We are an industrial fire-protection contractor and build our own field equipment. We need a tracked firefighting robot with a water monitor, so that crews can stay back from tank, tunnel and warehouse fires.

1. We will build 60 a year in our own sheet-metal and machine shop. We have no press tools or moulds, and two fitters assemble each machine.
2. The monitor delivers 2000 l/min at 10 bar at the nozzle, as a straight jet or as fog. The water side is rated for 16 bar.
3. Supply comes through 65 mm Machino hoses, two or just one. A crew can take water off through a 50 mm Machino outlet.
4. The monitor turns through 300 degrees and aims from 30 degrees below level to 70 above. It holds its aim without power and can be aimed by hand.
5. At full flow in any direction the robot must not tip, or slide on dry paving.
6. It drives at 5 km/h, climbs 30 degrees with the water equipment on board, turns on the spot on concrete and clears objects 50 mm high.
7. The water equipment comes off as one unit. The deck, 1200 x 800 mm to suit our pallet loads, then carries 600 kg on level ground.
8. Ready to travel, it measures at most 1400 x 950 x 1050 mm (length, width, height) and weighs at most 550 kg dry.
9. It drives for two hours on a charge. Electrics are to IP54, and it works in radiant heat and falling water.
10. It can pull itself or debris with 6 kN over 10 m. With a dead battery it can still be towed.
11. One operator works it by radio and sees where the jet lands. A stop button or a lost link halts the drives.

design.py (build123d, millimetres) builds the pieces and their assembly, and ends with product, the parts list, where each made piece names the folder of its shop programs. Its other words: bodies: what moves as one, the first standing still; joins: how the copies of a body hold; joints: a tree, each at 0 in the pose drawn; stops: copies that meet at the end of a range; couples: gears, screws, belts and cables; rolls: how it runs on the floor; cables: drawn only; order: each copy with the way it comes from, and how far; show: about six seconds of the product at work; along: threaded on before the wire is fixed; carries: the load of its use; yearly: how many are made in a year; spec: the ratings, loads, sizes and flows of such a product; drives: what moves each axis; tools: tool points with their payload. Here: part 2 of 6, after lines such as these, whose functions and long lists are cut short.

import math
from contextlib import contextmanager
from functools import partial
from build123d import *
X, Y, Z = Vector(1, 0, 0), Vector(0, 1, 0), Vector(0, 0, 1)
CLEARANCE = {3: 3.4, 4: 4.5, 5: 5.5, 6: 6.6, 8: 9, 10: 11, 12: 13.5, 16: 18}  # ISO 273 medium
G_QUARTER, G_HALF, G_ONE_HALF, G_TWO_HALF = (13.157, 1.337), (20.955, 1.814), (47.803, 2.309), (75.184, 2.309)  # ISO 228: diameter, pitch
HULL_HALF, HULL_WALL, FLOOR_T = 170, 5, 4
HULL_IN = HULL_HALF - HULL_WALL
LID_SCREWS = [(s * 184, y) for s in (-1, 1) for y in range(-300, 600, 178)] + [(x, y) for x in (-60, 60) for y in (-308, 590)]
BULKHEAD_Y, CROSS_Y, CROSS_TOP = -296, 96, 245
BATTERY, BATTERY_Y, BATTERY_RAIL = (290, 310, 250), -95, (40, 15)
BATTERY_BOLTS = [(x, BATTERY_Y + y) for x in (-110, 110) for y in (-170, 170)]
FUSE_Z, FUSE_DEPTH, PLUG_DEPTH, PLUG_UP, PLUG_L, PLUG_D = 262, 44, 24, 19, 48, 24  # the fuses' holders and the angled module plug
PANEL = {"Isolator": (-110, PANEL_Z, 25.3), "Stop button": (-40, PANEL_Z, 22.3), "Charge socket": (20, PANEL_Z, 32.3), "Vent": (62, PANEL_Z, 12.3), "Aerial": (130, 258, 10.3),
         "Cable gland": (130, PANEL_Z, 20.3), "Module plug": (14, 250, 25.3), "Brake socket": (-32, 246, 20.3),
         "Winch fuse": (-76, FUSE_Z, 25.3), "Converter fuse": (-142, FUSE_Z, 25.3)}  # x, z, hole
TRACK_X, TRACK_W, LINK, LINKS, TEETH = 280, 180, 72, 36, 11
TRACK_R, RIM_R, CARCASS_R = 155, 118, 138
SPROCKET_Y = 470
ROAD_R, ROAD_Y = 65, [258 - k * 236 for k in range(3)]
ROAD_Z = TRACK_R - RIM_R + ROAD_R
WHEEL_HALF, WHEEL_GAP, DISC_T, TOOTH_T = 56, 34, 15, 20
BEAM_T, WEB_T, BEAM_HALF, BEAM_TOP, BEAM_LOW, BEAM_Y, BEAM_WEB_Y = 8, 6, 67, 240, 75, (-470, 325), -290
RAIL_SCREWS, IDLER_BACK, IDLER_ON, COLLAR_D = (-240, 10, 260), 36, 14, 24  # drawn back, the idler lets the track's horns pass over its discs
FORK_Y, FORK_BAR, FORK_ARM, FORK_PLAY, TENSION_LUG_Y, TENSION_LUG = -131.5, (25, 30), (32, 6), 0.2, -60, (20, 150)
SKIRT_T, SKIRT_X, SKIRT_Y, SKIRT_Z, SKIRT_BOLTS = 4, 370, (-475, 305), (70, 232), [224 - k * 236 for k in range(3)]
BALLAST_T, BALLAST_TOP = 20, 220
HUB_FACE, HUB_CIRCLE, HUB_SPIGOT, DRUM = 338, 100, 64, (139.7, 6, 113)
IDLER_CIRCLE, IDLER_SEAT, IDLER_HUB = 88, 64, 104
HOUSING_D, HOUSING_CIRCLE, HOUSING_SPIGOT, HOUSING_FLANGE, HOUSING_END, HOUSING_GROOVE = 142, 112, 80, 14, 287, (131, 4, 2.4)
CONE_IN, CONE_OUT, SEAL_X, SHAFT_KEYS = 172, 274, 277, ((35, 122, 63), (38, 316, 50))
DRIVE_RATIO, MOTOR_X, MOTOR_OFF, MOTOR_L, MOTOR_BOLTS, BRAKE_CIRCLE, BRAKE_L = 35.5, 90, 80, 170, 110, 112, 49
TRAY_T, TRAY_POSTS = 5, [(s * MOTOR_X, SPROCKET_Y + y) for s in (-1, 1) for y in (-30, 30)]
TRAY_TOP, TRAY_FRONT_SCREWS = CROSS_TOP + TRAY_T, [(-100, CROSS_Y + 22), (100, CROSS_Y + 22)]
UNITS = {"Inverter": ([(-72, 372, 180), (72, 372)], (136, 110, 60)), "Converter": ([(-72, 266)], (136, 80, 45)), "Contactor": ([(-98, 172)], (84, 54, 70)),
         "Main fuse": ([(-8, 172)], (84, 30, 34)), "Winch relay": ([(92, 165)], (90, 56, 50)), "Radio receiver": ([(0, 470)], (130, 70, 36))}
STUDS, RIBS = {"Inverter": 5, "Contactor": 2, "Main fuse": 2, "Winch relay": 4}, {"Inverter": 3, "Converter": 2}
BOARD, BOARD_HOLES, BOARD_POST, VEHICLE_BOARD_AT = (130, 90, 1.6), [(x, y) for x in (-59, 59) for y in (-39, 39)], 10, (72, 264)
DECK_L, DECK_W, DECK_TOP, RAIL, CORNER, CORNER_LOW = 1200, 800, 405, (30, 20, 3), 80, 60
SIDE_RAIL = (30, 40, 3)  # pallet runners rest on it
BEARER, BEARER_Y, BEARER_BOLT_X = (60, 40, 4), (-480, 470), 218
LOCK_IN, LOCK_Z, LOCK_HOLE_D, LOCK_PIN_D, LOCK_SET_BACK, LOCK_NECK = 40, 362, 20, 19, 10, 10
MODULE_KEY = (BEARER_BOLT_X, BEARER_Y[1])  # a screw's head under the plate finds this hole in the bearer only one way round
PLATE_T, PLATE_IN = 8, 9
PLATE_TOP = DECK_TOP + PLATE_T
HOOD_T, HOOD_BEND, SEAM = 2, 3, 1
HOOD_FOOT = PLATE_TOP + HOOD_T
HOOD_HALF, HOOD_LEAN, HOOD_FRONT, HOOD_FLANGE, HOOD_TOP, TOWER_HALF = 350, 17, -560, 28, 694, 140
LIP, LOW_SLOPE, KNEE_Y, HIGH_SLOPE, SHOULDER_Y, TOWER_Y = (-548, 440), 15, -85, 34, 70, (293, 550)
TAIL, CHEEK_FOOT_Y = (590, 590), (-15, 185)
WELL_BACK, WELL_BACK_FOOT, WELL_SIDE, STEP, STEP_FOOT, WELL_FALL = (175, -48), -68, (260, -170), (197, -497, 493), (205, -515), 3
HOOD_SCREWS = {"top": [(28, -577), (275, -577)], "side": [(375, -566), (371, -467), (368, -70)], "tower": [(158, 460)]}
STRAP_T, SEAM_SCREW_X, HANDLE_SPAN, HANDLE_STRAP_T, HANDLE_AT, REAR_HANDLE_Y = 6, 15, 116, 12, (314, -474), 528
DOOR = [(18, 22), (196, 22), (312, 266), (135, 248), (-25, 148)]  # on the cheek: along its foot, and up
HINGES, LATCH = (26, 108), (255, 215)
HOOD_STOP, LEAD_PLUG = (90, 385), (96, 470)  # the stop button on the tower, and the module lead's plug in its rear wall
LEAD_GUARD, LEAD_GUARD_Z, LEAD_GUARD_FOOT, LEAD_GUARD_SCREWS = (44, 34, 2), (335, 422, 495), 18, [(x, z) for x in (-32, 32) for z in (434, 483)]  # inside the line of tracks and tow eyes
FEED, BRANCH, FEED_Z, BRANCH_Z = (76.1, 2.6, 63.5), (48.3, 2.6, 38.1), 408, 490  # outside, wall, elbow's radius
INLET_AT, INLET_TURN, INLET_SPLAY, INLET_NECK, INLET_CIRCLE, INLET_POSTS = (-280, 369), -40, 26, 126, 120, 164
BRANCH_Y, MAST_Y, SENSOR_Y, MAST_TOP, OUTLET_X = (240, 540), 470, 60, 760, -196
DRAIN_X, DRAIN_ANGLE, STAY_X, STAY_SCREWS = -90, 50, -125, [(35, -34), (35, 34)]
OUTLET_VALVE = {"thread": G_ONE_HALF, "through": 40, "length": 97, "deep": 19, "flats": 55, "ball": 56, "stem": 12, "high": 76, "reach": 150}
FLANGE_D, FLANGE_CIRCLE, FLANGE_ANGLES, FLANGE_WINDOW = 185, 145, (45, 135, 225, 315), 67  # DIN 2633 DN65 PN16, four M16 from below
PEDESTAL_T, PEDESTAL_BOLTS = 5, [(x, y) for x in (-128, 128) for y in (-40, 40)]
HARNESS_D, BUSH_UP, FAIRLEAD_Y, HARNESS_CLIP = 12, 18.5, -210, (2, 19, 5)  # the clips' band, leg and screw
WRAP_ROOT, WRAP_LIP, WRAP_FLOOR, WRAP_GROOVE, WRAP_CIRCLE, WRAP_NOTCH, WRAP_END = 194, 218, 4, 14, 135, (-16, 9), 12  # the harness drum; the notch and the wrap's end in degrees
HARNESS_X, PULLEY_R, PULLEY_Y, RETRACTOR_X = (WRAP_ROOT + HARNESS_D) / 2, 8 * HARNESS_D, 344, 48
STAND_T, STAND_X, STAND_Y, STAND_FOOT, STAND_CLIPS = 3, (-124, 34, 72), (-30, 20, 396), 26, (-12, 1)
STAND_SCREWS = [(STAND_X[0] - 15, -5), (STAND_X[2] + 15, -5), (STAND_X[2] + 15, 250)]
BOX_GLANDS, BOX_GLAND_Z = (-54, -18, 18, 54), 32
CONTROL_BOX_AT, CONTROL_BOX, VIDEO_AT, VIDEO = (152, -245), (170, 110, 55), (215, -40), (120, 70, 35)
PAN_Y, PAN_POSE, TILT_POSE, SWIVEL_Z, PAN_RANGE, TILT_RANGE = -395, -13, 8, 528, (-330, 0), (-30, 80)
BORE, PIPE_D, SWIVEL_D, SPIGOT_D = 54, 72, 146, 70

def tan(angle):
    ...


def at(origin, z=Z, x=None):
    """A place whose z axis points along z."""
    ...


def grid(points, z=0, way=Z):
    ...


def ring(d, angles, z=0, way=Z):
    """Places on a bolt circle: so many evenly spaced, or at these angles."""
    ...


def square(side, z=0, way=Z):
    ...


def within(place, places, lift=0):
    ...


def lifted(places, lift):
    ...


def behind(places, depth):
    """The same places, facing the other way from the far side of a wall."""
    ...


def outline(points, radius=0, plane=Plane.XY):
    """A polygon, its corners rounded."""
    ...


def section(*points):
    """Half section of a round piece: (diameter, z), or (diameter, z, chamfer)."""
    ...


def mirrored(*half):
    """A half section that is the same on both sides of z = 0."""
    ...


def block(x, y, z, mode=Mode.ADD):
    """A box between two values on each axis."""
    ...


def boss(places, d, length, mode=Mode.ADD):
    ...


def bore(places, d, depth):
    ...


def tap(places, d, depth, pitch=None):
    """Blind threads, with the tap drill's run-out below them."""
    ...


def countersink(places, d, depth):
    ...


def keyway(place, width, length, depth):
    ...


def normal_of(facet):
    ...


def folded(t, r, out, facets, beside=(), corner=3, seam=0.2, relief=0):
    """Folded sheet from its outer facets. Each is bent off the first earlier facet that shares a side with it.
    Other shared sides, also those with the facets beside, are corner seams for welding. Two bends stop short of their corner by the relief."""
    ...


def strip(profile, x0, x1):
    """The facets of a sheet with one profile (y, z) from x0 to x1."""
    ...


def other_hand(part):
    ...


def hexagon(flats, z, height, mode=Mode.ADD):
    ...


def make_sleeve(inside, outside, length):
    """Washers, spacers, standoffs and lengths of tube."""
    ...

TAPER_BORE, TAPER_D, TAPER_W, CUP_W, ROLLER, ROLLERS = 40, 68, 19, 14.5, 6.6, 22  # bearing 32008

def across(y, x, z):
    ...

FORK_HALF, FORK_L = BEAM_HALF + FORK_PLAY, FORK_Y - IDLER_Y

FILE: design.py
def make_tension_arm():
    w, t = FORK_ARM
    with BuildPart() as part:
        with BuildSketch():
            SlotCenterToCenter(FORK_L, w)
        extrude(amount=t)
        bore(grid([(-FORK_L / 2, 0), (FORK_L / 2, 0)], t), CLEARANCE[12], t)
    return part.part


def make_tension_collar():
    """It slides in the cheek's slot."""
    length = BEAM_T + FORK_PLAY
    with BuildPart() as part:
        revolve(section((CLEARANCE[12], 0), (COLLAR_D, 0, 0.5), (COLLAR_D, length, 0.5), (CLEARANCE[12], length)), Axis.Z)
    return part.part


IDLER_SPACER_AT, IDLER_SPACER_D = WHEEL_GAP + 14, 38


def make_idler_spacer():
    """It spans the cheek's slot and bears on the bearing's inner ring, so that both cheeks hold the idler sideways"""
    length = BEAM_HALF - BEAM_T - IDLER_SPACER_AT - 0.1
    with BuildPart() as part:
        revolve(section((20.1, 0), (27, 0, 0.5), (27, 3), (IDLER_SPACER_D, 3, 0.5), (IDLER_SPACER_D, length, 1), (20.1, length)), Axis.Z)
    return part.part


SKIRT_GAP = SKIRT_X - SKIRT_T - TRACK_X - BEAM_HALF


def make_side_plate_spacer():
    """Welded to the beam, so that the side plate comes off by itself."""
    with BuildPart() as part:
        revolve(section((12, 0), (26, 0, 0.5), (26, SKIRT_GAP, 0.5), (12, SKIRT_GAP)), Axis.Z)  # M12
    return part.part


RAIL_H, RAIL_SEAT = TRACK_R + RIM_R - BEAM_TOP - 1, 17


def make_belt_rail():
    with BuildPart() as part:
        block((-10, 10), (RAIL_SCREWS[0] - 30, RAIL_SCREWS[-1] + 30), (0, RAIL_H))
        bore(grid([(0, y) for y in RAIL_SCREWS], RAIL_H), CLEARANCE[6], RAIL_H)
        bore(grid([(0, y) for y in RAIL_SCREWS], RAIL_H), 13, RAIL_H - RAIL_SEAT)
    return part.part


def make_left_side_plate():
    (y0, y1), (z0, z1), lip = SKIRT_Y, SKIRT_Z, SKIRT_T + SKIRT_GAP - 0.5
    face = [(0, y, z) for y, z in [(y0, z1), (y1, z1), (y1 + 8, 110), (y1 - 30, z0), (-330, z0), (y0, 100)]]
    with BuildPart() as part:
        add(folded(SKIRT_T, 4, X, [face, [(0, y0, z1), (0, y1, z1), (-lip, y1, z1), (-lip, y0, z1)]], corner=5))
        bore([at((0, y, ROAD_Z), X) for y in SKIRT_BOLTS], CLEARANCE[12], SKIRT_T)
    return part.part


def make_right_side_plate():
    return other_hand(make_left_side_plate())


def make_ballast_plate():
    """It hangs outside the side plate, on the same bolts."""
    (y0, y1), z0 = SKIRT_Y, SKIRT_Z[0]
    with BuildPart() as part:
        extrude(outline([(y0, BALLAST_TOP), (y1, BALLAST_TOP), (y1 + 8, 110), (y1 - 30, z0), (-330, z0), (y0, 100)], 5), BALLAST_T)
        bore(grid([(y, ROAD_Z) for y in SKIRT_BOLTS], BALLAST_T), CLEARANCE[12], BALLAST_T)
    return part.part


WHEEL_BORE = [(46.98, WHEEL_GAP + 14), (49.5, WHEEL_GAP + 14), (49.5, WHEEL_GAP + 15.85), (46.98, WHEEL_GAP + 15.85), (46.98, WHEEL_HALF, 1)]  # 6204 and DIN 472


def make_road_wheel():
    with BuildPart() as part:
        revolve(mirrored(*WHEEL_BORE, (2 * ROAD_R, WHEEL_HALF, 3), (2 * ROAD_R, WHEEL_GAP), (80, WHEEL_GAP)), Axis.Z)
    return part.part


def make_wheel_axle():
    end = BEAM_HALF - BEAM_T
    with BuildPart() as part:
        revolve(mirrored((0, end), (19.99, end, 1), (19.99, WHEEL_GAP), (25, WHEEL_GAP, 0.5)), Axis.Z)
        tap([Pos(0, 0, end), at((0, 0, -end), -Z)], 12, 28)
    return part.part


IDLER_TAPS = ring(IDLER_CIRCLE, 4, WHEEL_GAP) + ring(IDLER_CIRCLE, (45, 135, 225, 315), -WHEEL_GAP, -Z)


def make_idler_hub():
    with BuildPart() as part:
        revolve(mirrored(*WHEEL_BORE, (IDLER_SEAT, WHEEL_HALF, 1), (IDLER_SEAT, WHEEL_GAP), (IDLER_HUB, WHEEL_GAP, 1)), Axis.Z)
        tap(IDLER_TAPS, 8, 18)
    return part.part


def wheel_disc(bore_d, pierced_circle, pierced_d):
    with BuildPart() as part:
        add(make_sleeve(bore_d, 2 * RIM_R, DISC_T))
        bore(ring(pierced_circle, 8, DISC_T), pierced_d, DISC_T)
    return part.part


def make_idler_disc():
    with BuildPart() as part:
        add(wheel_disc(IDLER_SEAT + 0.3, 164, 42))
        bore(ring(IDLER_CIRCLE, 4, DISC_T), CLEARANCE[8], DISC_T)
    return part.part


def make_sprocket_disc():
    with BuildPart() as part:
        add(wheel_disc(HUB_SPIGOT + 0.3, 188, 24))
        bore(ring(HUB_CIRCLE, 4, DISC_T), CLEARANCE[12], DISC_T)
    return part.part


def make_support_ring():
    return wheel_disc(DRUM[0] + 0.2, 188, 20)


def make_toothed_ring():
    with BuildPart() as part:
        with BuildSketch():
            Circle(RIM_R - 7)
            with PolarLocations(0, TEETH):
                Polygon((100, -22), (RIM_R, -17), (RIM_R + 13, -7), (RIM_R + 13, 7), (RIM_R, 17), (100, 22), align=None)
            fillet(vertices(), 5)
            Circle(DRUM[0] / 2 + 0.1, mode=Mode.SUBTRACT)
        extrude(amount=TOOTH_T / 2, both=True)
    return part.part


def make_sprocket_drum():
    return make_sleeve(DRUM[0] - 2 * DRUM[1], DRUM[0], DRUM[2])


# The drive's round pieces have z from the robot's middle plane outward.
SHAFT_END, HUB_KEYWAY = HUB_FACE + DISC_T - 2, 22.3  # DIN 6885
CUP_SEAT, CONE_SEAT, REDUCER_SEAT, HUB_SEAT = TAPER_D - 0.03, TAPER_BORE + 0.02, 34.97, 37.97  # N7, m6, f6, f6
KEY_SEATS = [at((d / 2, 0, z), X, Z) for d, z, _ in SHAFT_KEYS]


def housing_blank():
    back = HULL_HALF + HOUSING_FLANGE
    return section((CUP_SEAT, 160, 1), (HOUSING_SPIGOT, 160, 1), (HOUSING_SPIGOT, HULL_HALF), (HOUSING_D, HULL_HALF, 0.5), (HOUSING_D, back, 1), (88, back), (88, HOUSING_END, 2),
                   (CUP_SEAT, HOUSING_END, 1), (CUP_SEAT, CONE_OUT - TAPER_W), (60, CONE_OUT - TAPER_W), (60, CONE_IN + TAPER_W), (CUP_SEAT, CONE_IN + TAPER_W))


def make_bearing_housing():
    d, wide, deep = HOUSING_GROOVE
    with BuildPart() as part:
        revolve(housing_blank(), Axis.Z)
        bore(ring(HOUSING_CIRCLE, 6, HULL_HALF + HOUSING_FLANGE), CLEARANCE[10], HOUSING_FLANGE)
        revolve(section((d - wide, HULL_HALF), (d + wide, HULL_HALF), (d + wide, HULL_HALF + deep), (d - wide, HULL_HALF + deep)), Axis.Z, mode=Mode.SUBTRACT)  # for the O-ring
    return part.part


def make_cone_spacer():
    """The hub's screw clamps both cones against it; its length sets their play."""
    return make_sleeve(TAPER_BORE + 0.5, 46, CONE_OUT - CONE_IN - 2 * TAPER_W)


def make_drive_shaft():
    with BuildPart() as part:
        revolve(section((0, 82), (REDUCER_SEAT, 82, 1), (REDUCER_SEAT, 165), (50, 165, 1), (50, CONE_IN, 0.5), (CONE_SEAT, CONE_IN), (CONE_SEAT, CONE_OUT - 3),
                        (HUB_SEAT, CONE_OUT - 2), (HUB_SEAT, SHAFT_END, 1), (0, SHAFT_END)), Axis.Z)
        for seat, (_, _, length) in zip(KEY_SEATS, SHAFT_KEYS):
            keyway(seat, 10, length, 5)
        tap([Pos(0, 0, SHAFT_END)], 12, 26)
    return part.part


def make_sprocket_hub():
    back = HUB_FACE - 16
    with BuildPart() as part:
        revolve(section((38, CONE_OUT, 0.5), (50, CONE_OUT, 1), (50, HOUSING_END + 3), (70, HOUSING_END + 3, 1), (70, back), (124, back, 1), (124, HUB_FACE, 1), (HUB_SPIGOT, HUB_FACE),
                        (HUB_SPIGOT, HUB_FACE + DISC_T, 1), (38, HUB_FACE + DISC_T, 0.5)), Axis.Z)
        block((0, HUB_KEYWAY), (-5, 5), (CONE_OUT, HUB_FACE + DISC_T), Mode.SUBTRACT)
        bore(ring(HUB_CIRCLE, 4, HUB_FACE), 12, 16)  # M12
    return part.part


def make_hub_cap():
    with BuildPart() as part:
        revolve(section((0, 0), (HUB_SPIGOT - 2, 0), (HUB_SPIGOT - 2, 11, 3), (0, 11)), Axis.Z)
        countersink([Pos(0, 0, 11)], 12, 11)
    return part.part


# The reducer: z is its output's axis, 0 the hull's wall; the motor points along -x.
MOTOR_SEAT = at((-MOTOR_OFF, 0, MOTOR_X - HULL_IN), -X)
REDUCER_TAPS = {10: ring(HOUSING_CIRCLE, 6), 8: within(MOTOR_SEAT, square(MOTOR_BOLTS)), 6: [at((y - SPROCKET_Y, s * 75, MOTOR_X - HULL_IN), Y * s) for s in (-1, 1) for _, y in TRAY_POSTS[:2]]}
BRAKE_TAPS, ENCODER_TAPS, INPUT_SCREW = ring(BRAKE_CIRCLE, 3, MOTOR_L), ring(64, 2, BRAKE_L), at((-18, 0, -22), -X)


def make_reducer():
    with BuildPart() as part:
        extrude(outline([(-MOTOR_OFF, -75), (48, -75), (80, -43), (80, 43), (48, 75), (-MOTOR_OFF, 75)], 6), -150)
        bore([Location()], HOUSING_SPIGOT + 0.1, 6)
        bore([Location()], 55.2, 130)
        bore([Pos(0, 0, -93.7)], 120, 20.6)
        bore([MOTOR_SEAT], 36.2, 60)
        bore([MOTOR_SEAT], 95.1, 4)
        boss([MOTOR_SEAT * INPUT_SCREW * Pos(0, 0, -2)], 9, 60, Mode.SUBTRACT)  # the key reaches the set screw here
        for d, places in REDUCER_TAPS.items():
            tap(places, d, 2 * d)
    return part.part


def make_reducer_output():
    with BuildPart() as part:
        revolve(section((35, -6), (55, -6), (55, -94), (116, -94), (116, -114), (55, -114), (55, -129), (35, -129)), Axis.Z)
        block((0, 20.8), (-5, 5), (-129, -6), Mode.SUBTRACT)
    return part.part


def make_reducer_input():
    with BuildPart() as part:
        revolve(section((19, -5), (36, -5), (36, -49), (0, -49), (0, -42), (19, -42)), Axis.Z)
        block((0, 12.3), (-3, 3), (-42, -5), Mode.SUBTRACT)
        bore([INPUT_SCREW], 6, 12)  # M6
    return part.part


def make_drive_motor():
    with BuildPart() as part:
        with BuildSketch():
            RectangleRounded(130, 130, 8)
        extrude(amount=14)
        revolve(section((0, -3), (95, -3), (95, 1), (128, 1), (128, MOTOR_L), (0, MOTOR_L)), Axis.Z)
        with PolarLocations(65, 4), Locations((0, 0, 92)), GridLocations(0, 12, 1, 3):  # cooling ribs
            Box(10, 4, 140)
        bore([Pos(0, 0, MOTOR_L)], 20.2, MOTOR_L + 3)
        bore([Pos(0, 0, MOTOR_L - 24)], 71, 122)
        bore(square(MOTOR_BOLTS, 14), CLEARANCE[8], 14)
        tap(BRAKE_TAPS, 6, 14)
    return part.part


def make_drive_rotor():
    with BuildPart() as part:
        revolve(section((0, -40), (19, -40, 0.5), (19, -4), (20, -4), (20, 24.5), (70, 24.5), (70, MOTOR_L - 24.5), (20, MOTOR_L - 24.5), (20, MOTOR_L + BRAKE_L + 18), (0, MOTOR_L + BRAKE_L + 18)), Axis.Z)
        block((0, 12), (-3, 3), (-38, -8))
        block((0, 12.5), (-3, 3), (MOTOR_L + 2, MOTOR_L + 20))
    return part.part


def make_brake():
    with BuildPart() as part:
        revolve(section((97, 0), (128, 0), (128, BRAKE_L, 2), (32, BRAKE_L), (32, 22), (97, 22)), Axis.Z)
        bore(ring(BRAKE_CIRCLE, 3, BRAKE_L), CLEARANCE[6], BRAKE_L)
        tap(ENCODER_TAPS, 4, 10)
    return part.part


def make_brake_disc():
    with BuildPart() as part:
        revolve(section((20, 0.2), (96, 0.2), (96, 10), (36, 10), (36, 21.5), (20, 21.5)), Axis.Z)
        block((0, 12.8), (-3, 3), (0, 22), Mode.SUBTRACT)
    return part.part


def make_motor_encoder():
    with BuildPart() as part:
        revolve(section((20.4, 0), (74, 0), (74, 4), (52, 4), (52, 24, 2), (0, 24), (0, 20), (20.4, 20)), Axis.Z)
        bore(ring(64, 2, 4), CLEARANCE[4], 4)
    return part.part


# ---------------------------------------------------------------- Electrics

def make_battery():
    w, length, high = BATTERY
    with BuildPart() as part:
        Box(w, length, high, align=(Align.CENTER, Align.CENTER, Align.MIN))
        fillet(edges().filter_by(Axis.Z), 10)
        block((-130, 130), (-182, 182), (0, 6))
        block((-70, 10), (length / 2, length / 2 + 16), (high - 50, high - 15))  # power and CAN socket
        bore(grid([(x, y - BATTERY_Y) for x, y in BATTERY_BOLTS], 6), CLEARANCE[8], 6)
    return part.part


def feet(size):
    return [(s * (size[0] / 2 - 7), y) for s in (-1, 1) for y in ((0,) if size[1] < 75 else (-size[1] / 2 + 10, size[1] / 2 - 10))]


def terminals(size, studs):
    return grid([((k + 0.5 - studs / 2) * (size[0] - 32) / studs, 0) for k in range(studs)], size[2])


def cased(size, studs=0, ribs=0):
    """A sealed unit on a flange, with its socket or terminal studs on top."""
    length, w, high = size
    with BuildPart() as part:
        block((-length / 2, length / 2), (-w / 2, w / 2), (0, 4))
        with BuildSketch():
            RectangleRounded(length - 28, w, 5)
        extrude(amount=high - 10)
        if studs:
            boss(lifted(terminals(size, studs), -10), 9, 10)
        else:
            block((-16, 16), (-8, 8), (high - 10, high))
        for k in range(ribs):
            for s in (-1, 1):
                block((-length / 2 + 20, length / 2 - 20), (s * (18 + 9 * k), s * (21 + 9 * k)), (high - 10, high - 4))
        bore(grid(feet(size), 4), CLEARANCE[5], 4)
    return part.part


def unit_places(name, z):
    return [Pos(x, y, z) * Rot(0, 0, sum(turn)) for x, y, *turn in UNITS[name][0]]


def make_unit(name):
    return cased(UNITS[name][1], STUDS.get(name, 0), RIBS.get(name, 0))


def make_video_sender():
    return cased(VIDEO, ribs=2)


def make_electrics_tray():
    with BuildPart() as part:
        extrude(outline([(-148, CROSS_Y + 8), (148, CROSS_Y + 8), (148, 515), (-148, 515)], 8), TRAY_T)
        bore(grid(TRAY_POSTS + TRAY_FRONT_SCREWS, TRAY_T), CLEARANCE[6], TRAY_T)
        bore([p for name, (_, size) in UNITS.items() for place in unit_places(name, TRAY_T) for p in within(place, grid(feet(size)))], 5, TRAY_T)  # M5
        bore(within(Pos(*VEHICLE_BOARD_AT), grid(BOARD_HOLES, TRAY_T)), 3, TRAY_T)  # M3
    return part.part


def bare_board():
    with BuildPart() as part:
        with BuildSketch():
            Rectangle(*BOARD[:2])
        extrude(amount=BOARD[2])
        bore(grid(BOARD_HOLES, BOARD[2]), 3.2, BOARD[2])
    return part.part


def make_vehicle_board():
    return bare_board()


def make_monitor_board():
    return bare_board()


def panel_unit(d, depth, *head):
    """A unit whose thread goes through a panel at z = 0."""
    with BuildPart() as part:
        revolve(section((0, -depth), (d - 2, -depth), (d - 2, -12), (d, -12), (d, 0), *head), Axis.Z)
    return part.part


def make_stop_button():
    return panel_unit(22, 48, (30, 0), (30, 10, 1), (18.3, 10), (18.3, 2), (0, 2))


def make_stop_button_head():
    with BuildPart() as part:
        revolve(section((0, 8), (18, 8), (18, 16), (40, 16, 1), (40, 28, 5), (0, 28)), Axis.Z)
    return part.part


def make_isolator():
    with BuildPart() as part:
        add(panel_unit(25, 50, (56, 0), (56, 12, 3), (0, 12)))
        block((-24, 24), (-5, 5), (12, 28))
    return part.part


def make_charge_socket():
    return panel_unit(32, 40, (46, 0), (46, 22, 3), (0, 22))


def make_vent():
    return panel_unit(12, 14, (18, 0), (18, 7, 2), (0, 7))


def make_aerial():
    return panel_unit(10, 20, (26, 0), (20, 28, 4), (0, 28))


def make_module_plug():
    """An angled socket with its plug, which lies along the wall toward x."""
    with BuildPart() as part:
        add(panel_unit(25, PLUG_DEPTH, (34, 0), (34, 4), (20, 4), (20, PLUG_UP), (0, PLUG_UP)))
        boss([at((-PLUG_D / 2, 0, PLUG_UP), X)], PLUG_D, PLUG_L - 6)
        boss([at((0, 0, PLUG_UP), X)], 18, PLUG_L)
    return part.part


def make_fuse_holder():
    """Its cap unscrews from outside."""
    return panel_unit(25, FUSE_DEPTH, (34, 0), (34, 4), (26, 4), (26, 7), (30, 7, 1), (30, 22, 2), (0, 22))


def make_brake_socket():
    return panel_unit(20, 24, (28, 0), (28, 16, 2), (0, 16))


def make_harness_bush():
    with BuildPart() as part:
        revolve(section((19, -8), (25, -8), (25, 0), (31, 0), (31, 3, 1), (19, 3)), Axis.Z)
        fillet(edges().filter_by(GeomType.CIRCLE).group_by(SortBy.RADIUS)[0], 2.5)
    return part.part


def make_cable_gland():
    with BuildPart() as part:
        add(panel_unit(20, 14, (22, 0), (22, 22, 4), (0, 22)))
        hexagon(24, 0, 6)
        Hole(5.5)
    return part.part


def make_panel_nut(d):
    with BuildPart() as part:
        hexagon(d + 5, 0, 4)
        Hole(d / 2)
    return part.part


# ---------------------------------------------------------------- Deck

LOCK_HOLE, LAMP_HOLE = at((-LOCK_SET_BACK, -LOCK_IN, LOCK_Z - DECK_TOP), X), at((-45, 0, -RAIL[1] / 2), Y)


def box_tube(size, length):
    with BuildPart() as part:
        with BuildSketch(Plane.YZ):
            RectangleRounded(size[0], size[1], size[2] + 0.5)
            RectangleRounded(size[0] - 2 * size[2], size[1] - 2 * size[2], 0.5, mode=Mode.SUBTRACT)
        extrude(amount=length / 2, both=True)
    return part.part


def make_side_rail():
    return box_tube(SIDE_RAIL, DECK_L - 2 * CORNER)


RAIL_KEY_HOLES, RAIL_KEY_D = [(x, y - (DECK_L - RAIL[0]) / 2) for x, y in LID_SCREWS if y > DECK_L / 2 - RAIL[0]], 8


def make_end_rail():
    """A key reaches the lid's rear screws through it."""
    with BuildPart() as part:
        add(box_tube(RAIL, DECK_W - 2 * CORNER))
        bore(grid(RAIL_KEY_HOLES, RAIL[1] / 2), RAIL_KEY_D, RAIL[1])
    return part.part


def make_bearer():
    with BuildPart() as part:
        add(box_tube(BEARER, DECK_W - 2 * RAIL[0]))
        bolts = grid([(-BEARER_BOLT_X, 0), (BEARER_BOLT_X, 0)], BEARER[1] / 2)
        bore(bolts, 20, BEARER[1] / 2)
        bore(bolts, CLEARANCE[10], BEARER[1])
    return part.part


def corner_plans():
    far, near = LOCK_SET_BACK - CORNER, -LOCK_SET_BACK
    return outline([(-CORNER, -CORNER), (0, -CORNER), (0, -16), (-16, 0), (-CORNER, 0)], 2), outline([(far, far), (near, far), (near, near), (far, near)], 14)


def make_corner_block():
    """The deck's corner is its origin."""
    plate, socket = corner_plans()
    with BuildPart() as part:
        extrude(plate, -RAIL[1])
        extrude(socket, -CORNER_LOW)
        block((-SIDE_RAIL[0], 0), (-CORNER, 12 - CORNER), (-SIDE_RAIL[1], 0))  # it closes the side rail's mouth
        bore([Pos(-LOCK_IN, -LOCK_IN)], LOCK_HOLE_D, CORNER_LOW)
        bore([LOCK_HOLE], 16, LOCK_IN - LOCK_SET_BACK)  # M16 x 1.5
        tap([LAMP_HOLE], 8, 12)
    return part.part


def make_mirrored_corner_block():
    return other_hand(make_corner_block())


def make_locating_pin():
    d, groove = LOCK_PIN_D, LOCK_Z - DECK_TOP
    with BuildPart() as part:
        revolve(section((0, 0), (d, 0, 0.5), (d, groove + 4.5), (LOCK_NECK, groove + 4.5), (LOCK_NECK, groove - 4.5), (d, groove - 4.5), (d, -66), (10, -78), (0, -78)), Axis.Z)
        tap([Location()], 8, 16)
    return part.part


def make_index_plunger():
    with BuildPart() as part:
        boss([Pos(0, 0, -17)], 16, 17)
        hexagon(19, 0, 8)
        Hole(4.03)
    return part.part


def make_plunger_knob():
    tip = LOCK_SET_BACK - LOCK_IN + LOCK_NECK / 2 + 0.2
    with BuildPart() as part:
        revolve(section((0, tip), (8, tip, 0.5), (8, 8.2), (16, 8.2), (20, 14), (33, 24), (33, 32, 3), (0, 32)), Axis.Z)
    return part.part


def make_corner_lamp():
    with BuildPart() as part:
        with BuildSketch():
            RectangleRounded(26, 28, 5)
        extrude(amount=12, taper=8)
        boss([Pos(0, 0, -10)], 8, 10)
    return part.part


# ---------------------------------------------------------------- Hood: the left half's corners; the right half is its mirror image

def on_slope(x, y):
    """A point of the hood's front slopes."""
    return x, y, LIP[1] + (min(y, KNEE_Y) - LIP[0]) * tan(LOW_SLOPE) + max(0, y - KNEE_Y) * tan(HIGH_SLOPE)


def on_ridge(y):
    return on_slope(HOOD_HALF - (on_slope(0, y)[2] - HOOD_FOOT) * tan(HOOD_LEAN), y)


def on_well(x, y):
    return x, y, STEP[2] + (y - STEP[1]) * tan(WELL_FALL)


def on_seam(point):
    return SEAM, *point[1:]


FRONT_FOOT, NOSE_CORNER, KNEE = (HOOD_HALF, HOOD_FRONT, HOOD_FOOT), on_ridge(LIP[0]), on_ridge(KNEE_Y)
SIDE_FOOT, TOWER_FRONT, TOWER_REAR = (HOOD_HALF, CHEEK_FOOT_Y[0], HOOD_FOOT), (TOWER_HALF, TOWER_Y[0], HOOD_TOP), (TOWER_HALF, TOWER_Y[1], HOOD_TOP)
CHEEK_WAY = normal_of([SIDE_FOOT, TOWER_FRONT, KNEE])


def on_cheek(y, z):
    return SIDE_FOOT[0] - ((y - SIDE_FOOT[1]) * CHEEK_WAY.Y + (z - SIDE_FOOT[2]) * CHEEK_WAY.Z) / CHEEK_WAY.X, y, z


def hood_facets(pipes):
    shoulder, cheek_foot = on_cheek(*on_slope(0, SHOULDER_Y)[1:]), on_cheek(CHEEK_FOOT_Y[1], HOOD_FOOT)
    edge_x, edge_y = HOOD_HALF + 38, HOOD_FRONT - HOOD_FLANGE
    mitre = (edge_x - 18, edge_y, HOOD_FOOT)
    tower_foot, tail, tail_foot = (TOWER_HALF, TOWER_Y[0], HOOD_FOOT), (TOWER_HALF, *TAIL), (TOWER_HALF, TAIL[0], HOOD_FOOT)
    spread = lambda y: WELL_BACK[0] + (WELL_SIDE[0] - WELL_BACK[0]) * (y - WELL_BACK[1]) / (WELL_SIDE[1] - WELL_BACK[1])
    back, crease, side = on_slope(*WELL_BACK), on_slope(spread(KNEE_Y), KNEE_Y), on_slope(*WELL_SIDE)
    back_foot, side_foot = on_well(spread(WELL_BACK_FOOT), WELL_BACK_FOOT), on_well(*WELL_SIDE)
    level = on_slope(WELL_SIDE[0], (on_well(0, 0)[2] - LIP[1] + LIP[0] * tan(LOW_SLOPE)) / (tan(LOW_SLOPE) - tan(WELL_FALL)))  # where the well's floor meets the slope
    step_foot, riser = on_slope(*STEP_FOOT), HOOD_SCREWS["tower"][0][1]
    tab = [(TOWER_HALF, riser + y, HOOD_FOOT) for y in (30, -30)]
    notches = [(TOWER_HALF, y, z) for y, z in [(BRANCH_Y[1] + 27, HOOD_FOOT), (BRANCH_Y[1] + 27, BRANCH_Z + 27), (BRANCH_Y[1] - 27, BRANCH_Z + 27), (BRANCH_Y[1] - 27, 430), (riser + 30, 430)]]
    notches += tab + [(TOWER_HALF, y, z) for y, z in [(riser - 30, FEED_Z + 44), (INLET_AT[1] - 44, FEED_Z + 44), (INLET_AT[1] - 44, HOOD_FOOT)]]
    plain = [(TOWER_HALF, riser + 34, HOOD_FOOT), (TOWER_HALF, riser + 34, 423), (TOWER_HALF, riser + 30, 423), *tab, *[(TOWER_HALF, riser - y, z) for y, z in ((30, 423), (34, 423), (34, HOOD_FOOT))]]  # reliefs beside the tab
    return {
        "top": [[on_seam(NOSE_CORNER), NOSE_CORNER, KNEE, crease, side, level, step_foot, on_seam(step_foot)],
                [on_seam(FRONT_FOOT), FRONT_FOOT, NOSE_CORNER, on_seam(NOSE_CORNER)],
                [on_seam(mitre), mitre, FRONT_FOOT, on_seam(FRONT_FOOT)],
                [on_seam(back), back, crease, KNEE, shoulder, on_seam(shoulder)],
                [on_seam(shoulder), shoulder, TOWER_FRONT, on_seam(TOWER_FRONT)],
                [on_seam(TOWER_FRONT), TOWER_FRONT, TOWER_REAR, on_seam(TOWER_REAR)],
                [on_seam(TOWER_REAR), TOWER_REAR, tail, on_seam(tail)]],
        "side": [[FRONT_FOOT, SIDE_FOOT, KNEE, NOSE_CORNER],
                 [FRONT_FOOT, mitre, (edge_x, edge_y + 18, HOOD_FOOT), (edge_x, SIDE_FOOT[1] - 30, HOOD_FOOT), SIDE_FOOT],
                 [SIDE_FOOT, cheek_foot, TOWER_FRONT, shoulder, KNEE]],
        "tower": [[tower_foot, TOWER_FRONT, TOWER_REAR, tail, tail_foot, *(notches if pipes else plain)],
                  [tab[0], tab[1], *[(TOWER_HALF + HOOD_FLANGE, *p[1:]) for p in tab[::-1]]],
                  [tail, tail_foot, on_seam(tail_foot), on_seam(tail)],
                  [cheek_foot, tower_foot, TOWER_FRONT]],
        "well": [[on_seam(back_foot), back_foot, side_foot, level, STEP, on_seam(STEP)],
                 [on_seam(back), back, back_foot, on_seam(back_foot)],
                 [back, crease, side, side_foot, back_foot],
                 [side, level, side_foot],
                 [on_seam(STEP), STEP, step_foot, on_seam(step_foot)],
                 [level, step_foot, STEP]]}


def hood_panel(name, out, pipes=False):
    facets = hood_facets(pipes)
    with BuildPart() as part:
        add(folded(HOOD_T, HOOD_BEND, out, facets.pop(name), [f for others in facets.values() for f in others], corner=2, relief=2 * (name == "well")))
        if name in HOOD_SCREWS:
            bore(grid(HOOD_SCREWS[name], HOOD_FOOT), 8, HOOD_T)  # wide, for what welding draws
    return part.part


def leaning(point, angle):
    return Pos(point) * Rot(angle, 0, 0)


SEAM_STRAPS = {"top": [leaning(on_slope(0, -532), LOW_SLOPE), leaning(on_slope(0, 30), HIGH_SLOPE), Pos(0, 380, HOOD_TOP)], "well": [leaning(on_well(0, -92), WELL_FALL)]}
HANDLE_HOLES = grid([(-HANDLE_SPAN / 2, 0), (HANDLE_SPAN / 2, 0)])
HANDLES = {s: leaning(on_slope(s * HANDLE_AT[0], HANDLE_AT[1]), LOW_SLOPE) * Rot(0, 0, 90) for s in (-1, 1)} | {0: Pos(0, REAR_HANDLE_Y, HOOD_TOP)}
CHEEK = at((-SIDE_FOOT[0], *SIDE_FOOT[1:]), (-CHEEK_WAY.X, CHEEK_WAY.Y, CHEEK_WAY.Z), (-CHEEK_WAY.Y, -CHEEK_WAY.X, 0))  # the right cheek
DOOR_CORNERS, DOOR_EDGE = [(-u, v) for u, v in DOOR], Vector(DOOR[0][0] - DOOR[-1][0], DOOR[-1][1] - DOOR[0][1]).normalized()
HINGE_PLACES = [at(Vector(DOOR_CORNERS[0]) + DOOR_EDGE * s, Z, DOOR_EDGE.cross(Z)) for s in HINGES]
HINGE_PIN, HINGE_HOLE, DOOR_STUD = at((2, 0, 7), Y), 12, at((-17, 0, 0), -Z)
LATCH_PLACE = at((-LATCH[0], LATCH[1], HOOD_T), Z, Z.cross(Vector(DOOR_CORNERS[2]) - Vector(DOOR_CORNERS[1])))  # x points to the door's rear edge
TONGUE_SEAT, TONGUE_T = at((0, 0, -12.2), -Z), 3

def hood_top():
    with BuildPart() as part:
        add(hood_panel("top", Z))
        bore([p * Pos(SEAM_SCREW_X, 0) for p in SEAM_STRAPS["top"]], CLEARANCE[5], HOOD_T)
        bore(within(HANDLES[1], HANDLE_HOLES) + [HANDLES[0] * HANDLE_HOLES[1]], CLEARANCE[8], HOOD_T)
        bore([Pos(0, MAST_Y, HOOD_TOP)], 26, HOOD_T)
    return part.part


def make_left_hood_top():
    with BuildPart() as part:
        add(hood_top())
        bore([Pos(*HOOD_STOP, HOOD_TOP)], PANEL["Stop button"][2], HOOD_T)
    return part.part


def make_right_hood_top():
    return other_hand(hood_top())


def make_left_hood_side():
    return hood_panel("side", X)


def make_right_hood_side():
    with BuildPart() as part:
        add(other_hand(make_left_hood_side()))
        with BuildSketch(Plane(CHEEK)):
            add(outline(DOOR_CORNERS))
            offset(amount=-12, kind=Kind.INTERSECTION)
            fillet(vertices(), 5)
        extrude(amount=-HOOD_T, mode=Mode.SUBTRACT)
        bore([CHEEK * p * Pos(HINGE_HOLE, 0) for p in HINGE_PLACES], CLEARANCE[4], HOOD_T)
    return part.part


LEAD_SOCKET = at((LEAD_PLUG[0], TAIL[0], LEAD_PLUG[1]), Y, -Z)
LEAD_GUARD_AT, LEAD_GUARD_HOLES = Pos(LEAD_PLUG[0], TAIL[0], 0), [across(0, x, z) for x, z in LEAD_GUARD_SCREWS]


def make_left_hood_tower():
    with BuildPart() as part:
        add(hood_panel("tower", X))
        bore([LEAD_SOCKET], PANEL["Module plug"][2], HOOD_T)
        bore(within(LEAD_GUARD_AT, LEAD_GUARD_HOLES), CLEARANCE[5], HOOD_T)
    return part.part


def make_lead_guard():
    """A channel over the module's lead; its lower end stands clear of the deck's rail."""
    (w, deep, t), (low, knee, top) = LEAD_GUARD, LEAD_GUARD_Z
    facets = strip([(deep, low), (deep, top)], -w / 2, w / 2)
    for x, toe in ((s * w / 2, s * (w / 2 + LEAD_GUARD_FOOT)) for s in (-1, 1)):
        facets += [[(x, y, z) for y, z in ((deep, low), (deep, top), (t, top), (t, knee), (deep - 20, knee), (deep - 20, low))], *strip([(t, knee), (t, top)], x, toe)]
    with BuildPart() as part:
        add(folded(t, t, Y, facets))
        bore(lifted(LEAD_GUARD_HOLES, t), CLEARANCE[5], t)
    return part.part


def make_right_hood_tower():
    """Notched for the inlet and outlet pipes."""
    return other_hand(hood_panel("tower", X, pipes=True))


def hood_well():
    with BuildPart() as part:
        add(hood_panel("well", Z))
        bore([leaning(on_well(0, PAN_Y), WELL_FALL)], FLANGE_D + 9, HOOD_T)
        bore([p * Pos(SEAM_SCREW_X, 0) for p in SEAM_STRAPS["well"]], CLEARANCE[5], HOOD_T)
    return part.part


def make_right_hood_well():
    return other_hand(hood_well())


BACK_WALL = (Vector(on_slope(0, WELL_BACK[1])) - Vector(on_well(0, WELL_BACK_FOOT))).normalized()
BUSH = at(Vector(on_well(HARNESS_X, WELL_BACK_FOOT)) + BACK_WALL * BUSH_UP, X.cross(BACK_WALL))
HARNESS_LOW = SWIVEL_Z - WRAP_FLOOR - WRAP_GROOVE / 2
FAIRLEAD, FAIRLEAD_HOLES, FAIRLEAD_BASE = leaning(on_well(HARNESS_X, FAIRLEAD_Y), WELL_FALL), grid([(-17, 0), (17, 0)]), 4


def make_left_hood_well():
    with BuildPart() as part:
        add(hood_well())
        bore([BUSH], 25.3, HOOD_T)
        bore(within(FAIRLEAD, FAIRLEAD_HOLES), CLEARANCE[4], HOOD_T)
    return part.part


def make_harness_guide():
    """It holds the harness level with the drum's groove, below all that turns"""
    eye, half = round(HARNESS_LOW - FAIRLEAD.position.Z), 6
    with BuildPart() as part:
        block((-23, 23), (-half, half), (0, FAIRLEAD_BASE))
        block((-11, 11), (-half, half), (0, eye))
        boss([across(-half, 0, eye)], 22, 2 * half)
        split(bisect_by=Plane.XY)
        bore([across(half, 0, eye)], HARNESS_D + 2, 2 * half)
        fillet(edges(Select.LAST).filter_by(GeomType.CIRCLE), 1.5)
        bore(lifted(FAIRLEAD_HOLES, FAIRLEAD_BASE), CLEARANCE[4], FAIRLEAD_BASE)
    return part.part


def make_seam_strap():
    with BuildPart() as part:
        with BuildSketch():
            RectangleRounded(2 * SEAM_SCREW_X + 20, 16, 3)
        extrude(amount=-STRAP_T)
        bore(grid([(-SEAM_SCREW_X, 0), (SEAM_SCREW_X, 0)]), 5, STRAP_T)  # M5
    return part.part


def make_handle_strap():
    """It spreads a handle's pull under the hood"""
    with BuildPart() as part:
        with BuildSketch():
            RectangleRounded(HANDLE_SPAN + 22, 24, 6)
        extrude(amount=-HANDLE_STRAP_T)
        bore(HANDLE_HOLES, 8, HANDLE_STRAP_T)  # M8
    return part.part


def make_door():
    with BuildPart() as part:
        extrude(outline(DOOR_CORNERS, 6), HOOD_T)
        bore([p * DOOR_STUD for p in HINGE_PLACES], CLEARANCE[4], HOOD_T)
        bore([LATCH_PLACE], 16.3, HOOD_T)
    return part.part


def make_hinge():
    """The fixed leaf, with the pin."""
    with BuildPart() as part:
        block((6.7, 18), (-22, 22), (0, 5))
        for s in (-1, 1):
            block((1, 7), (s * 11, s * 22), (0, 5))
        boss([HINGE_PIN * Pos(0, 0, z) for z in (-22, 11)], 9, 11)
        boss([HINGE_PIN * Pos(0, 0, -12)], 4, 24)
        bore([Pos(HINGE_HOLE, 0, 5)], CLEARANCE[4], 5)
    return part.part


def make_hinge_leaf():
    with BuildPart() as part:
        block((-23, -2.7), (-22, 22), (HOOD_T, 7))
        block((-3, 0), (-10.8, 10.8), (HOOD_T, 7))
        boss([HINGE_PIN * Pos(0, 0, -10.8)], 9, 21.6)
        bore([HINGE_PIN * Pos(0, 0, 11)], 4.1, 22)
        bore([DOOR_STUD], 4, 7)  # M4
    return part.part


def make_latch():
    with BuildPart() as part:
        revolve(section((11.1, -12), (16, -12), (16, 0), (22, 0), (22, 4, 1), (11.1, 4)), Axis.Z)
    return part.part


def make_latch_knob():
    seat = TONGUE_SEAT.position.Z
    with BuildPart() as part:
        revolve(section((0, seat), (11, seat), (11, 4.2), (18, 4.2), (18, 14), (32, 16), (32, 28, 3), (0, 28)), Axis.Z)
        bore(ring(38, 6, 28), 11, 16)
        block((-3.75, 3.75), (-3.75, 3.75), (seat - TONGUE_T + 0.3, seat))
        tap([TONGUE_SEAT * Pos(0, 0, TONGUE_T - 0.3)], 4, 9)
    return part.part


def make_latch_tongue():
    """Cranked, to bear behind the hood's wall."""
    seat, grip, t = TONGUE_SEAT.position.Z, -2 * HOOD_T, TONGUE_T
    with BuildPart() as part:
        extrude(outline([(-8, seat), (12, seat), (18, grip), (28, grip), (28, grip - t), (19.6, grip - t), (13.6, seat - t), (-8, seat - t)], plane=Plane.XZ), 7, both=True)
        block((-3.8, 3.8), (-3.8, 3.8), (seat - t, seat), Mode.SUBTRACT)
    return part.part


def make_handle():
    end = HANDLE_SPAN / 2
    with BuildPart() as part:
        extrude(outline([(-end - 13, 0), (-end + 12, 0), (-end + 16, 30), (end - 16, 30), (end - 12, 0), (end + 13, 0), (end + 10, 32), (end - 4, 44), (-end + 4, 44), (-end - 10, 32)], 2, Plane.XZ), 13, both=True)
        bore(lifted(HANDLE_HOLES, 44), 14, 32)
        bore(lifted(HANDLE_HOLES, 12), CLEARANCE[8], 12)
    return part.part


# ---------------------------------------------------------------- Module plate and pipework

LOCK_PINS = [(s * (DECK_W / 2 - LOCK_IN), e * (DECK_L / 2 - LOCK_IN)) for s in (-1, 1) for e in (-1, 1)]
FOOT_POSTS = within(Pos(*INLET_AT), ring(INLET_POSTS, (90, 180, 270)))
BOX_FEET = [(s * (CONTROL_BOX[0] / 2 + 8), y) for s in (-1, 1) for y in (-35, 35)]
BOX_LID_TAPS = grid([(s * (CONTROL_BOX[0] / 2 - 7), e * (CONTROL_BOX[1] / 2 - 7)) for s in (-1, 1) for e in (-1, 1)], CONTROL_BOX[2] - 4)
BOX_POSTS = grid(BOARD_HOLES, 12)
CLIP_UP = HARNESS_CLIP[0] + HARNESS_D / 2
CLIP_GAP = HARNESS_X - CLIP_UP - SWIVEL_D / 2
PULLEY_UP, TAKE_UP = CLIP_GAP + CLIP_UP, math.radians(HARNESS_X) / 2  # the pulley runs half of what the pan winds on, in mm a degree
STAND_TOP, FIXED_X = BUSH.position.Z - PULLEY_UP, HARNESS_X - 2 * PULLEY_R
PULLEY_RANGE, CARRIAGE_L, END_STOP, SPRING_DRUM = [(a - PAN_POSE) * TAKE_UP for a in PAN_RANGE], 50, 14, (92, -16, 70)
RAIL_ENDS = {s: end + s * (CARRIAGE_L / 2 + 0.1) for s, end in zip((-1, 1), PULLEY_RANGE)}
RETRACTOR, RETRACTOR_FEET = Pos(RETRACTOR_X, PULLEY_Y, STAND_TOP), grid([(0, end + s * END_STOP / 2) for s, end in RAIL_ENDS.items()], 0, -Z)
PULLEY = Pos(HARNESS_X - PULLEY_R - RETRACTOR_X, 0, PULLEY_UP)
STAND_CLIP_HOLES = [at((FIXED_X - HARNESS_CLIP[1], y, STAND_TOP), Z, -X) for y in STAND_CLIPS]


def make_module_plate():
    w, length, slot = DECK_W / 2 - PLATE_IN, DECK_L / 2 - PLATE_IN + 2, FEED[0] / 2 + 4
    with BuildPart() as part:
        with BuildSketch():
            Rectangle(2 * w, 2 * length)
            chamfer(vertices(), 16)
            window = [(s * x, PAN_Y + y * FLANGE_WINDOW) for s in (-1, 1) for x, y in [(slot, 1), (FLANGE_WINDOW, 1), (FLANGE_WINDOW, -1)][::-s]]
            add(outline([*window, (slot, INLET_AT[1] + slot), (INLET_AT[0] - slot, INLET_AT[1] + slot), (INLET_AT[0] - slot, INLET_AT[1] - slot),
                         (-slot - 80, INLET_AT[1] - slot), (-slot, INLET_AT[1] - slot - 80)], 12), mode=Mode.SUBTRACT)
        extrude(amount=PLATE_T)
        countersink(grid(LOCK_PINS, PLATE_T), 8, PLATE_T)
        countersink(behind(FOOT_POSTS, 0), 6, PLATE_T)
        bore(grid([(s * x, y) for spots in HOOD_SCREWS.values() for x, y in spots for s in (-1, 1)], PLATE_T), 6, PLATE_T)  # M6
        bore(within(Pos(0, PAN_Y), grid(PEDESTAL_BOLTS, PLATE_T)), CLEARANCE[10], PLATE_T)
        bore(within(Pos(*CONTROL_BOX_AT), grid(BOX_FEET, PLATE_T)) + within(Pos(*VIDEO_AT), grid(feet(VIDEO), PLATE_T)), 5, PLATE_T)  # M5
        bore(within(Pos(STAY_X, BRANCH_Y[1]), grid(STAY_SCREWS, PLATE_T)), 6, PLATE_T)  # M6
        bore(grid(STAND_SCREWS, PLATE_T), 5, PLATE_T)  # M5
        bore(grid([MODULE_KEY], PLATE_T), 8, PLATE_T)  # M8
    return part.part


def make_retractor_stand():
    """It bridges the main pipe, and carries the retractor and the clips of the harness's fixed end"""
    (far, edge, near), (front, bridge, rear), foot = STAND_X, STAND_Y, PLATE_TOP + STAND_T
    facets = [[(x, y, STAND_TOP) for x, y in ((far, front), (near, front), (near, rear), (edge, rear), (edge, bridge), (far, bridge))]]
    for x, toe, end in ((near, near + STAND_FOOT, rear), (far, far - STAND_FOOT, bridge)):
        facets += [[(b, a, z) for a, b, z in facet] for facet in strip([(x, STAND_TOP), (x, foot), (toe, foot)], front, end)]
    with BuildPart() as part:
        add(folded(STAND_T, STAND_T, Z, facets, corner=5))
        bore(behind(within(RETRACTOR, RETRACTOR_FEET), 0) + STAND_CLIP_HOLES + grid(STAND_SCREWS, foot), CLEARANCE[5], STAND_T)
    return part.part


def make_harness_pulley():
    """The retractor's carriage. Its pulley lies flat in a bight of the harness"""
    root, ends = 2 * PULLEY_R - HARNESS_D, (-CARRIAGE_L / 2, CARRIAGE_L / 2)
    with BuildPart() as sheave:
        revolve(mirrored((0, 11), (24, 11), (28, 3), (root - 16, 3), (root - 10, 9), (root + 20, 9), (root + 20, 7), (root, 6.2)), Axis.Z)
    with BuildPart() as part:
        block((-13, 13), ends, (5, 19))
        block((PULLEY.position.X - 14, 0), (-14, 14), (14, 19))
        add(PULLEY * sheave.part)
        block((-4.1, 4.1), ends, (5, 9), Mode.SUBTRACT)
        block((-9.1, 9.1), ends, (8.9, 13.1), Mode.SUBTRACT)
    return part.part


def make_retractor():
    """A rail, and the spring drum whose cord draws the carriage back"""
    ends, (y, z, d) = tuple(RAIL_ENDS.values()), SPRING_DRUM
    with BuildPart() as part:
        block((-12, 12), (ends[0], y), (0, 4))
        block((-4, 4), ends, (4, 9))
        block((-9, 9), ends, (9, 13))
        for s, end in RAIL_ENDS.items():
            block((-12, 12), (end, end + s * END_STOP), (0, 15))
        boss([at((-12, y, z), X)], d, 24)
        tap(RETRACTOR_FEET, 5, 10)
    return part.part


def make_control_box():
    length, w, high = CONTROL_BOX
    with BuildPart() as part:
        block((-length / 2, length / 2), (-w / 2, w / 2), (0, high - 4))
        block((-length / 2 - 16, length / 2 + 16), (-45, 45), (0, 4))
        block((3 - length / 2, length / 2 - 3), (3 - w / 2, w / 2 - 3), (3, high), Mode.SUBTRACT)
        boss([p * Pos(0, 0, 5 - high) for p in BOX_LID_TAPS], 12, high - 5)
        boss(lifted(BOX_POSTS, -10), 7, 10)
        glands = [across(w / 2, x, BOX_GLAND_Z) for x in BOX_GLANDS]
        boss(glands, 22, 20)
        bore(lifted(glands, 20), 13, 23)
        bore(grid(BOX_FEET, 4), CLEARANCE[5], 4)
        tap(BOX_LID_TAPS, 4, 10)
        tap(BOX_POSTS, 3, 8)
    return part.part


def make_control_box_lid():
    with BuildPart() as part:
        block((-CONTROL_BOX[0] / 2, CONTROL_BOX[0] / 2), (-CONTROL_BOX[1] / 2, CONTROL_BOX[1] / 2), (CONTROL_BOX[2] - 4, CONTROL_BOX[2]))
        bore(lifted(BOX_LID_TAPS, 4), CLEARANCE[4], 4)
    return part.part


def make_weld_elbow(d, wall, radius):
    """ASME B16.9, short radius. Its legs point along x and z from the corner."""
    with BuildPart() as part:
        with BuildSketch(Plane.XY.offset(radius)):
            Circle(d / 2)
            Circle(d / 2 - wall, mode=Mode.SUBTRACT)
        revolve(axis=Axis((radius, 0, radius), -Y), revolution_arc=90)
    return part.part


def tube(size, length):
    return make_sleeve(size[0] - 2 * size[1], size[0], length)


MAIN_FROM, BRANCH_FROM = PAN_Y + FEED[2], BRANCH_Y[0] + BRANCH[2]
STUB_Z, MAST_Z = FEED_Z + 28, BRANCH_Z + 21
MAIN_HOLES = [(at((FEED[0] / 2, 0, y - MAIN_FROM), X, Z), d) for y, d in ((BRANCH_Y[0], BRANCH[0] + 0.2), (SENSOR_Y, 20.5))]
MAST_HOLE = at((BRANCH[0] / 2, 0, MAST_Y - BRANCH_FROM), X), 21.5
DRAIN_HOLE = at((FEED[0] / 2, 0, -DRAIN_X - FEED[2]), X), 20.5


def make_main_pipe():
    with BuildPart() as part:
        add(tube(FEED, INLET_AT[1] - FEED[2] - MAIN_FROM))
        for place, d in MAIN_HOLES:
            bore([place], d, 20)
    return part.part


def make_inlet_pipe():
    with BuildPart() as part:
        add(tube(FEED, -INLET_AT[0] - 2 * FEED[2]))
        bore([DRAIN_HOLE[0]], DRAIN_HOLE[1], 20)
    return part.part


def make_branch_stub():
    return tube(BRANCH, BRANCH_Z - BRANCH[2] - STUB_Z)


def make_branch_pipe():
    with BuildPart() as part:
        add(tube(BRANCH, BRANCH_Y[1] - BRANCH[2] - BRANCH_FROM))
        bore([MAST_HOLE[0]], MAST_HOLE[1], 12)
    return part.part


OUTLET_L, MAST_L = -OUTLET_X - BRANCH[2] + OUTLET_VALVE["deep"], MAST_TOP - MAST_Z


def make_weld_nipple(d, wall, length, thread, thread_l):
    with BuildPart() as part:
        revolve(section((d - 2 * wall, 0), (d, 0), (d, length - thread_l), (thread[0], length - thread_l), (thread[0], length), (d - 2 * wall, length)), Axis.Z)
    return part.part


def make_weld_socket():
    return make_sleeve(G_QUARTER[0], 20.3, 20)


def make_drain_valve():
    """It shuts under pressure, and empties the pipes after use"""
    with BuildPart() as part:
        revolve(section((0, -12), (G_QUARTER[0], -12), (G_QUARTER[0], 0), (12, 0), (12, 10, 1), (5, 10), (5, 3), (0, 3)), Axis.Z)
        hexagon(17, 0, 3)
    return part.part


def make_outlet_stay():
    """It takes the pull of a hose on the outlet"""
    rise, w = BRANCH_Z - PLATE_TOP, 44
    with BuildPart() as part:
        add(folded(PEDESTAL_T, 7, -X, [[(x, y, z) for y, x, z in facet] for facet in strip([(0, rise), (0, 0), (50, 0)], -w, w)], corner=5))
        bore([at((PEDESTAL_T, 0, rise), X)], BRANCH[0] + 0.1, PEDESTAL_T)
        bore(grid(STAY_SCREWS, PEDESTAL_T), CLEARANCE[6], PEDESTAL_T)
    return part.part


def make_pressure_sensor():
    with BuildPart() as part:
        revolve(section((0, -12), (G_QUARTER[0], -12), (G_QUARTER[0], 0), (20, 0), (20, 36), (12, 36), (12, 48), (0, 48)), Axis.Z)
        hexagon(22, 0, 8)
        boss([at((0, 0, 42), -Y)], 9, 14)  # its angled plug
    return part.part


def make_outlet_coupling():
    """Machino 50, male."""
    with BuildPart() as part:
        revolve(section((38, -18), (G_ONE_HALF[0], -18), (G_ONE_HALF[0], 0), (76, 0), (76, 14), (88, 16), (88, 26), (72, 28), (72, 44), (82, 46), (82, 52), (62, 54), (62, 88), (67, 88), (64, 100), (46, 100), (38, 20)), Axis.Z)
    return part.part


SPRAY_TOP, SPRAY_D, SPRAY_HOLE, SPRAY_FALL = 82, 18, 2.5, 30
SPRAY_HOLES = [Rot(0, 0, a) * at((SPRAY_D / 2, 0, SPRAY_TOP - 17.5), X) for a in (0, 60, 120)]


def make_spray_nozzle():
    d, top = SPRAY_D, SPRAY_TOP
    with BuildPart() as part:
        revolve(section((12, -12.5), (G_HALF[0], -12.5, 1.2), (G_HALF[0], -4.15), (d, -4.15), (d, 0), (24, 0, 0.5), (24, 12, 1), (d, 12), (d, top, 1), (0, top), (0, top - 14), (12, top - 14)), Axis.Z)
        bore(SPRAY_HOLES, SPRAY_HOLE, d)
        tap([Pos(0, 0, top)], 5, 8)
    return part.part


def make_spray_deflector():
    """The six jets strike its cone, and fall over hood and tracks as an umbrella."""
    d, rim = SPRAY_D + 0.2, -16 - 5 * tan(SPRAY_FALL)
    with BuildPart() as part:
        revolve(section((CLEARANCE[5], 3), (23, 3, 1), (23, -13), (d + 10.8, -16), (d + 10.8, rim), (d + 10, rim), (d, -16), (d, 0), (CLEARANCE[5], 0)), Axis.Z)
    return part.part
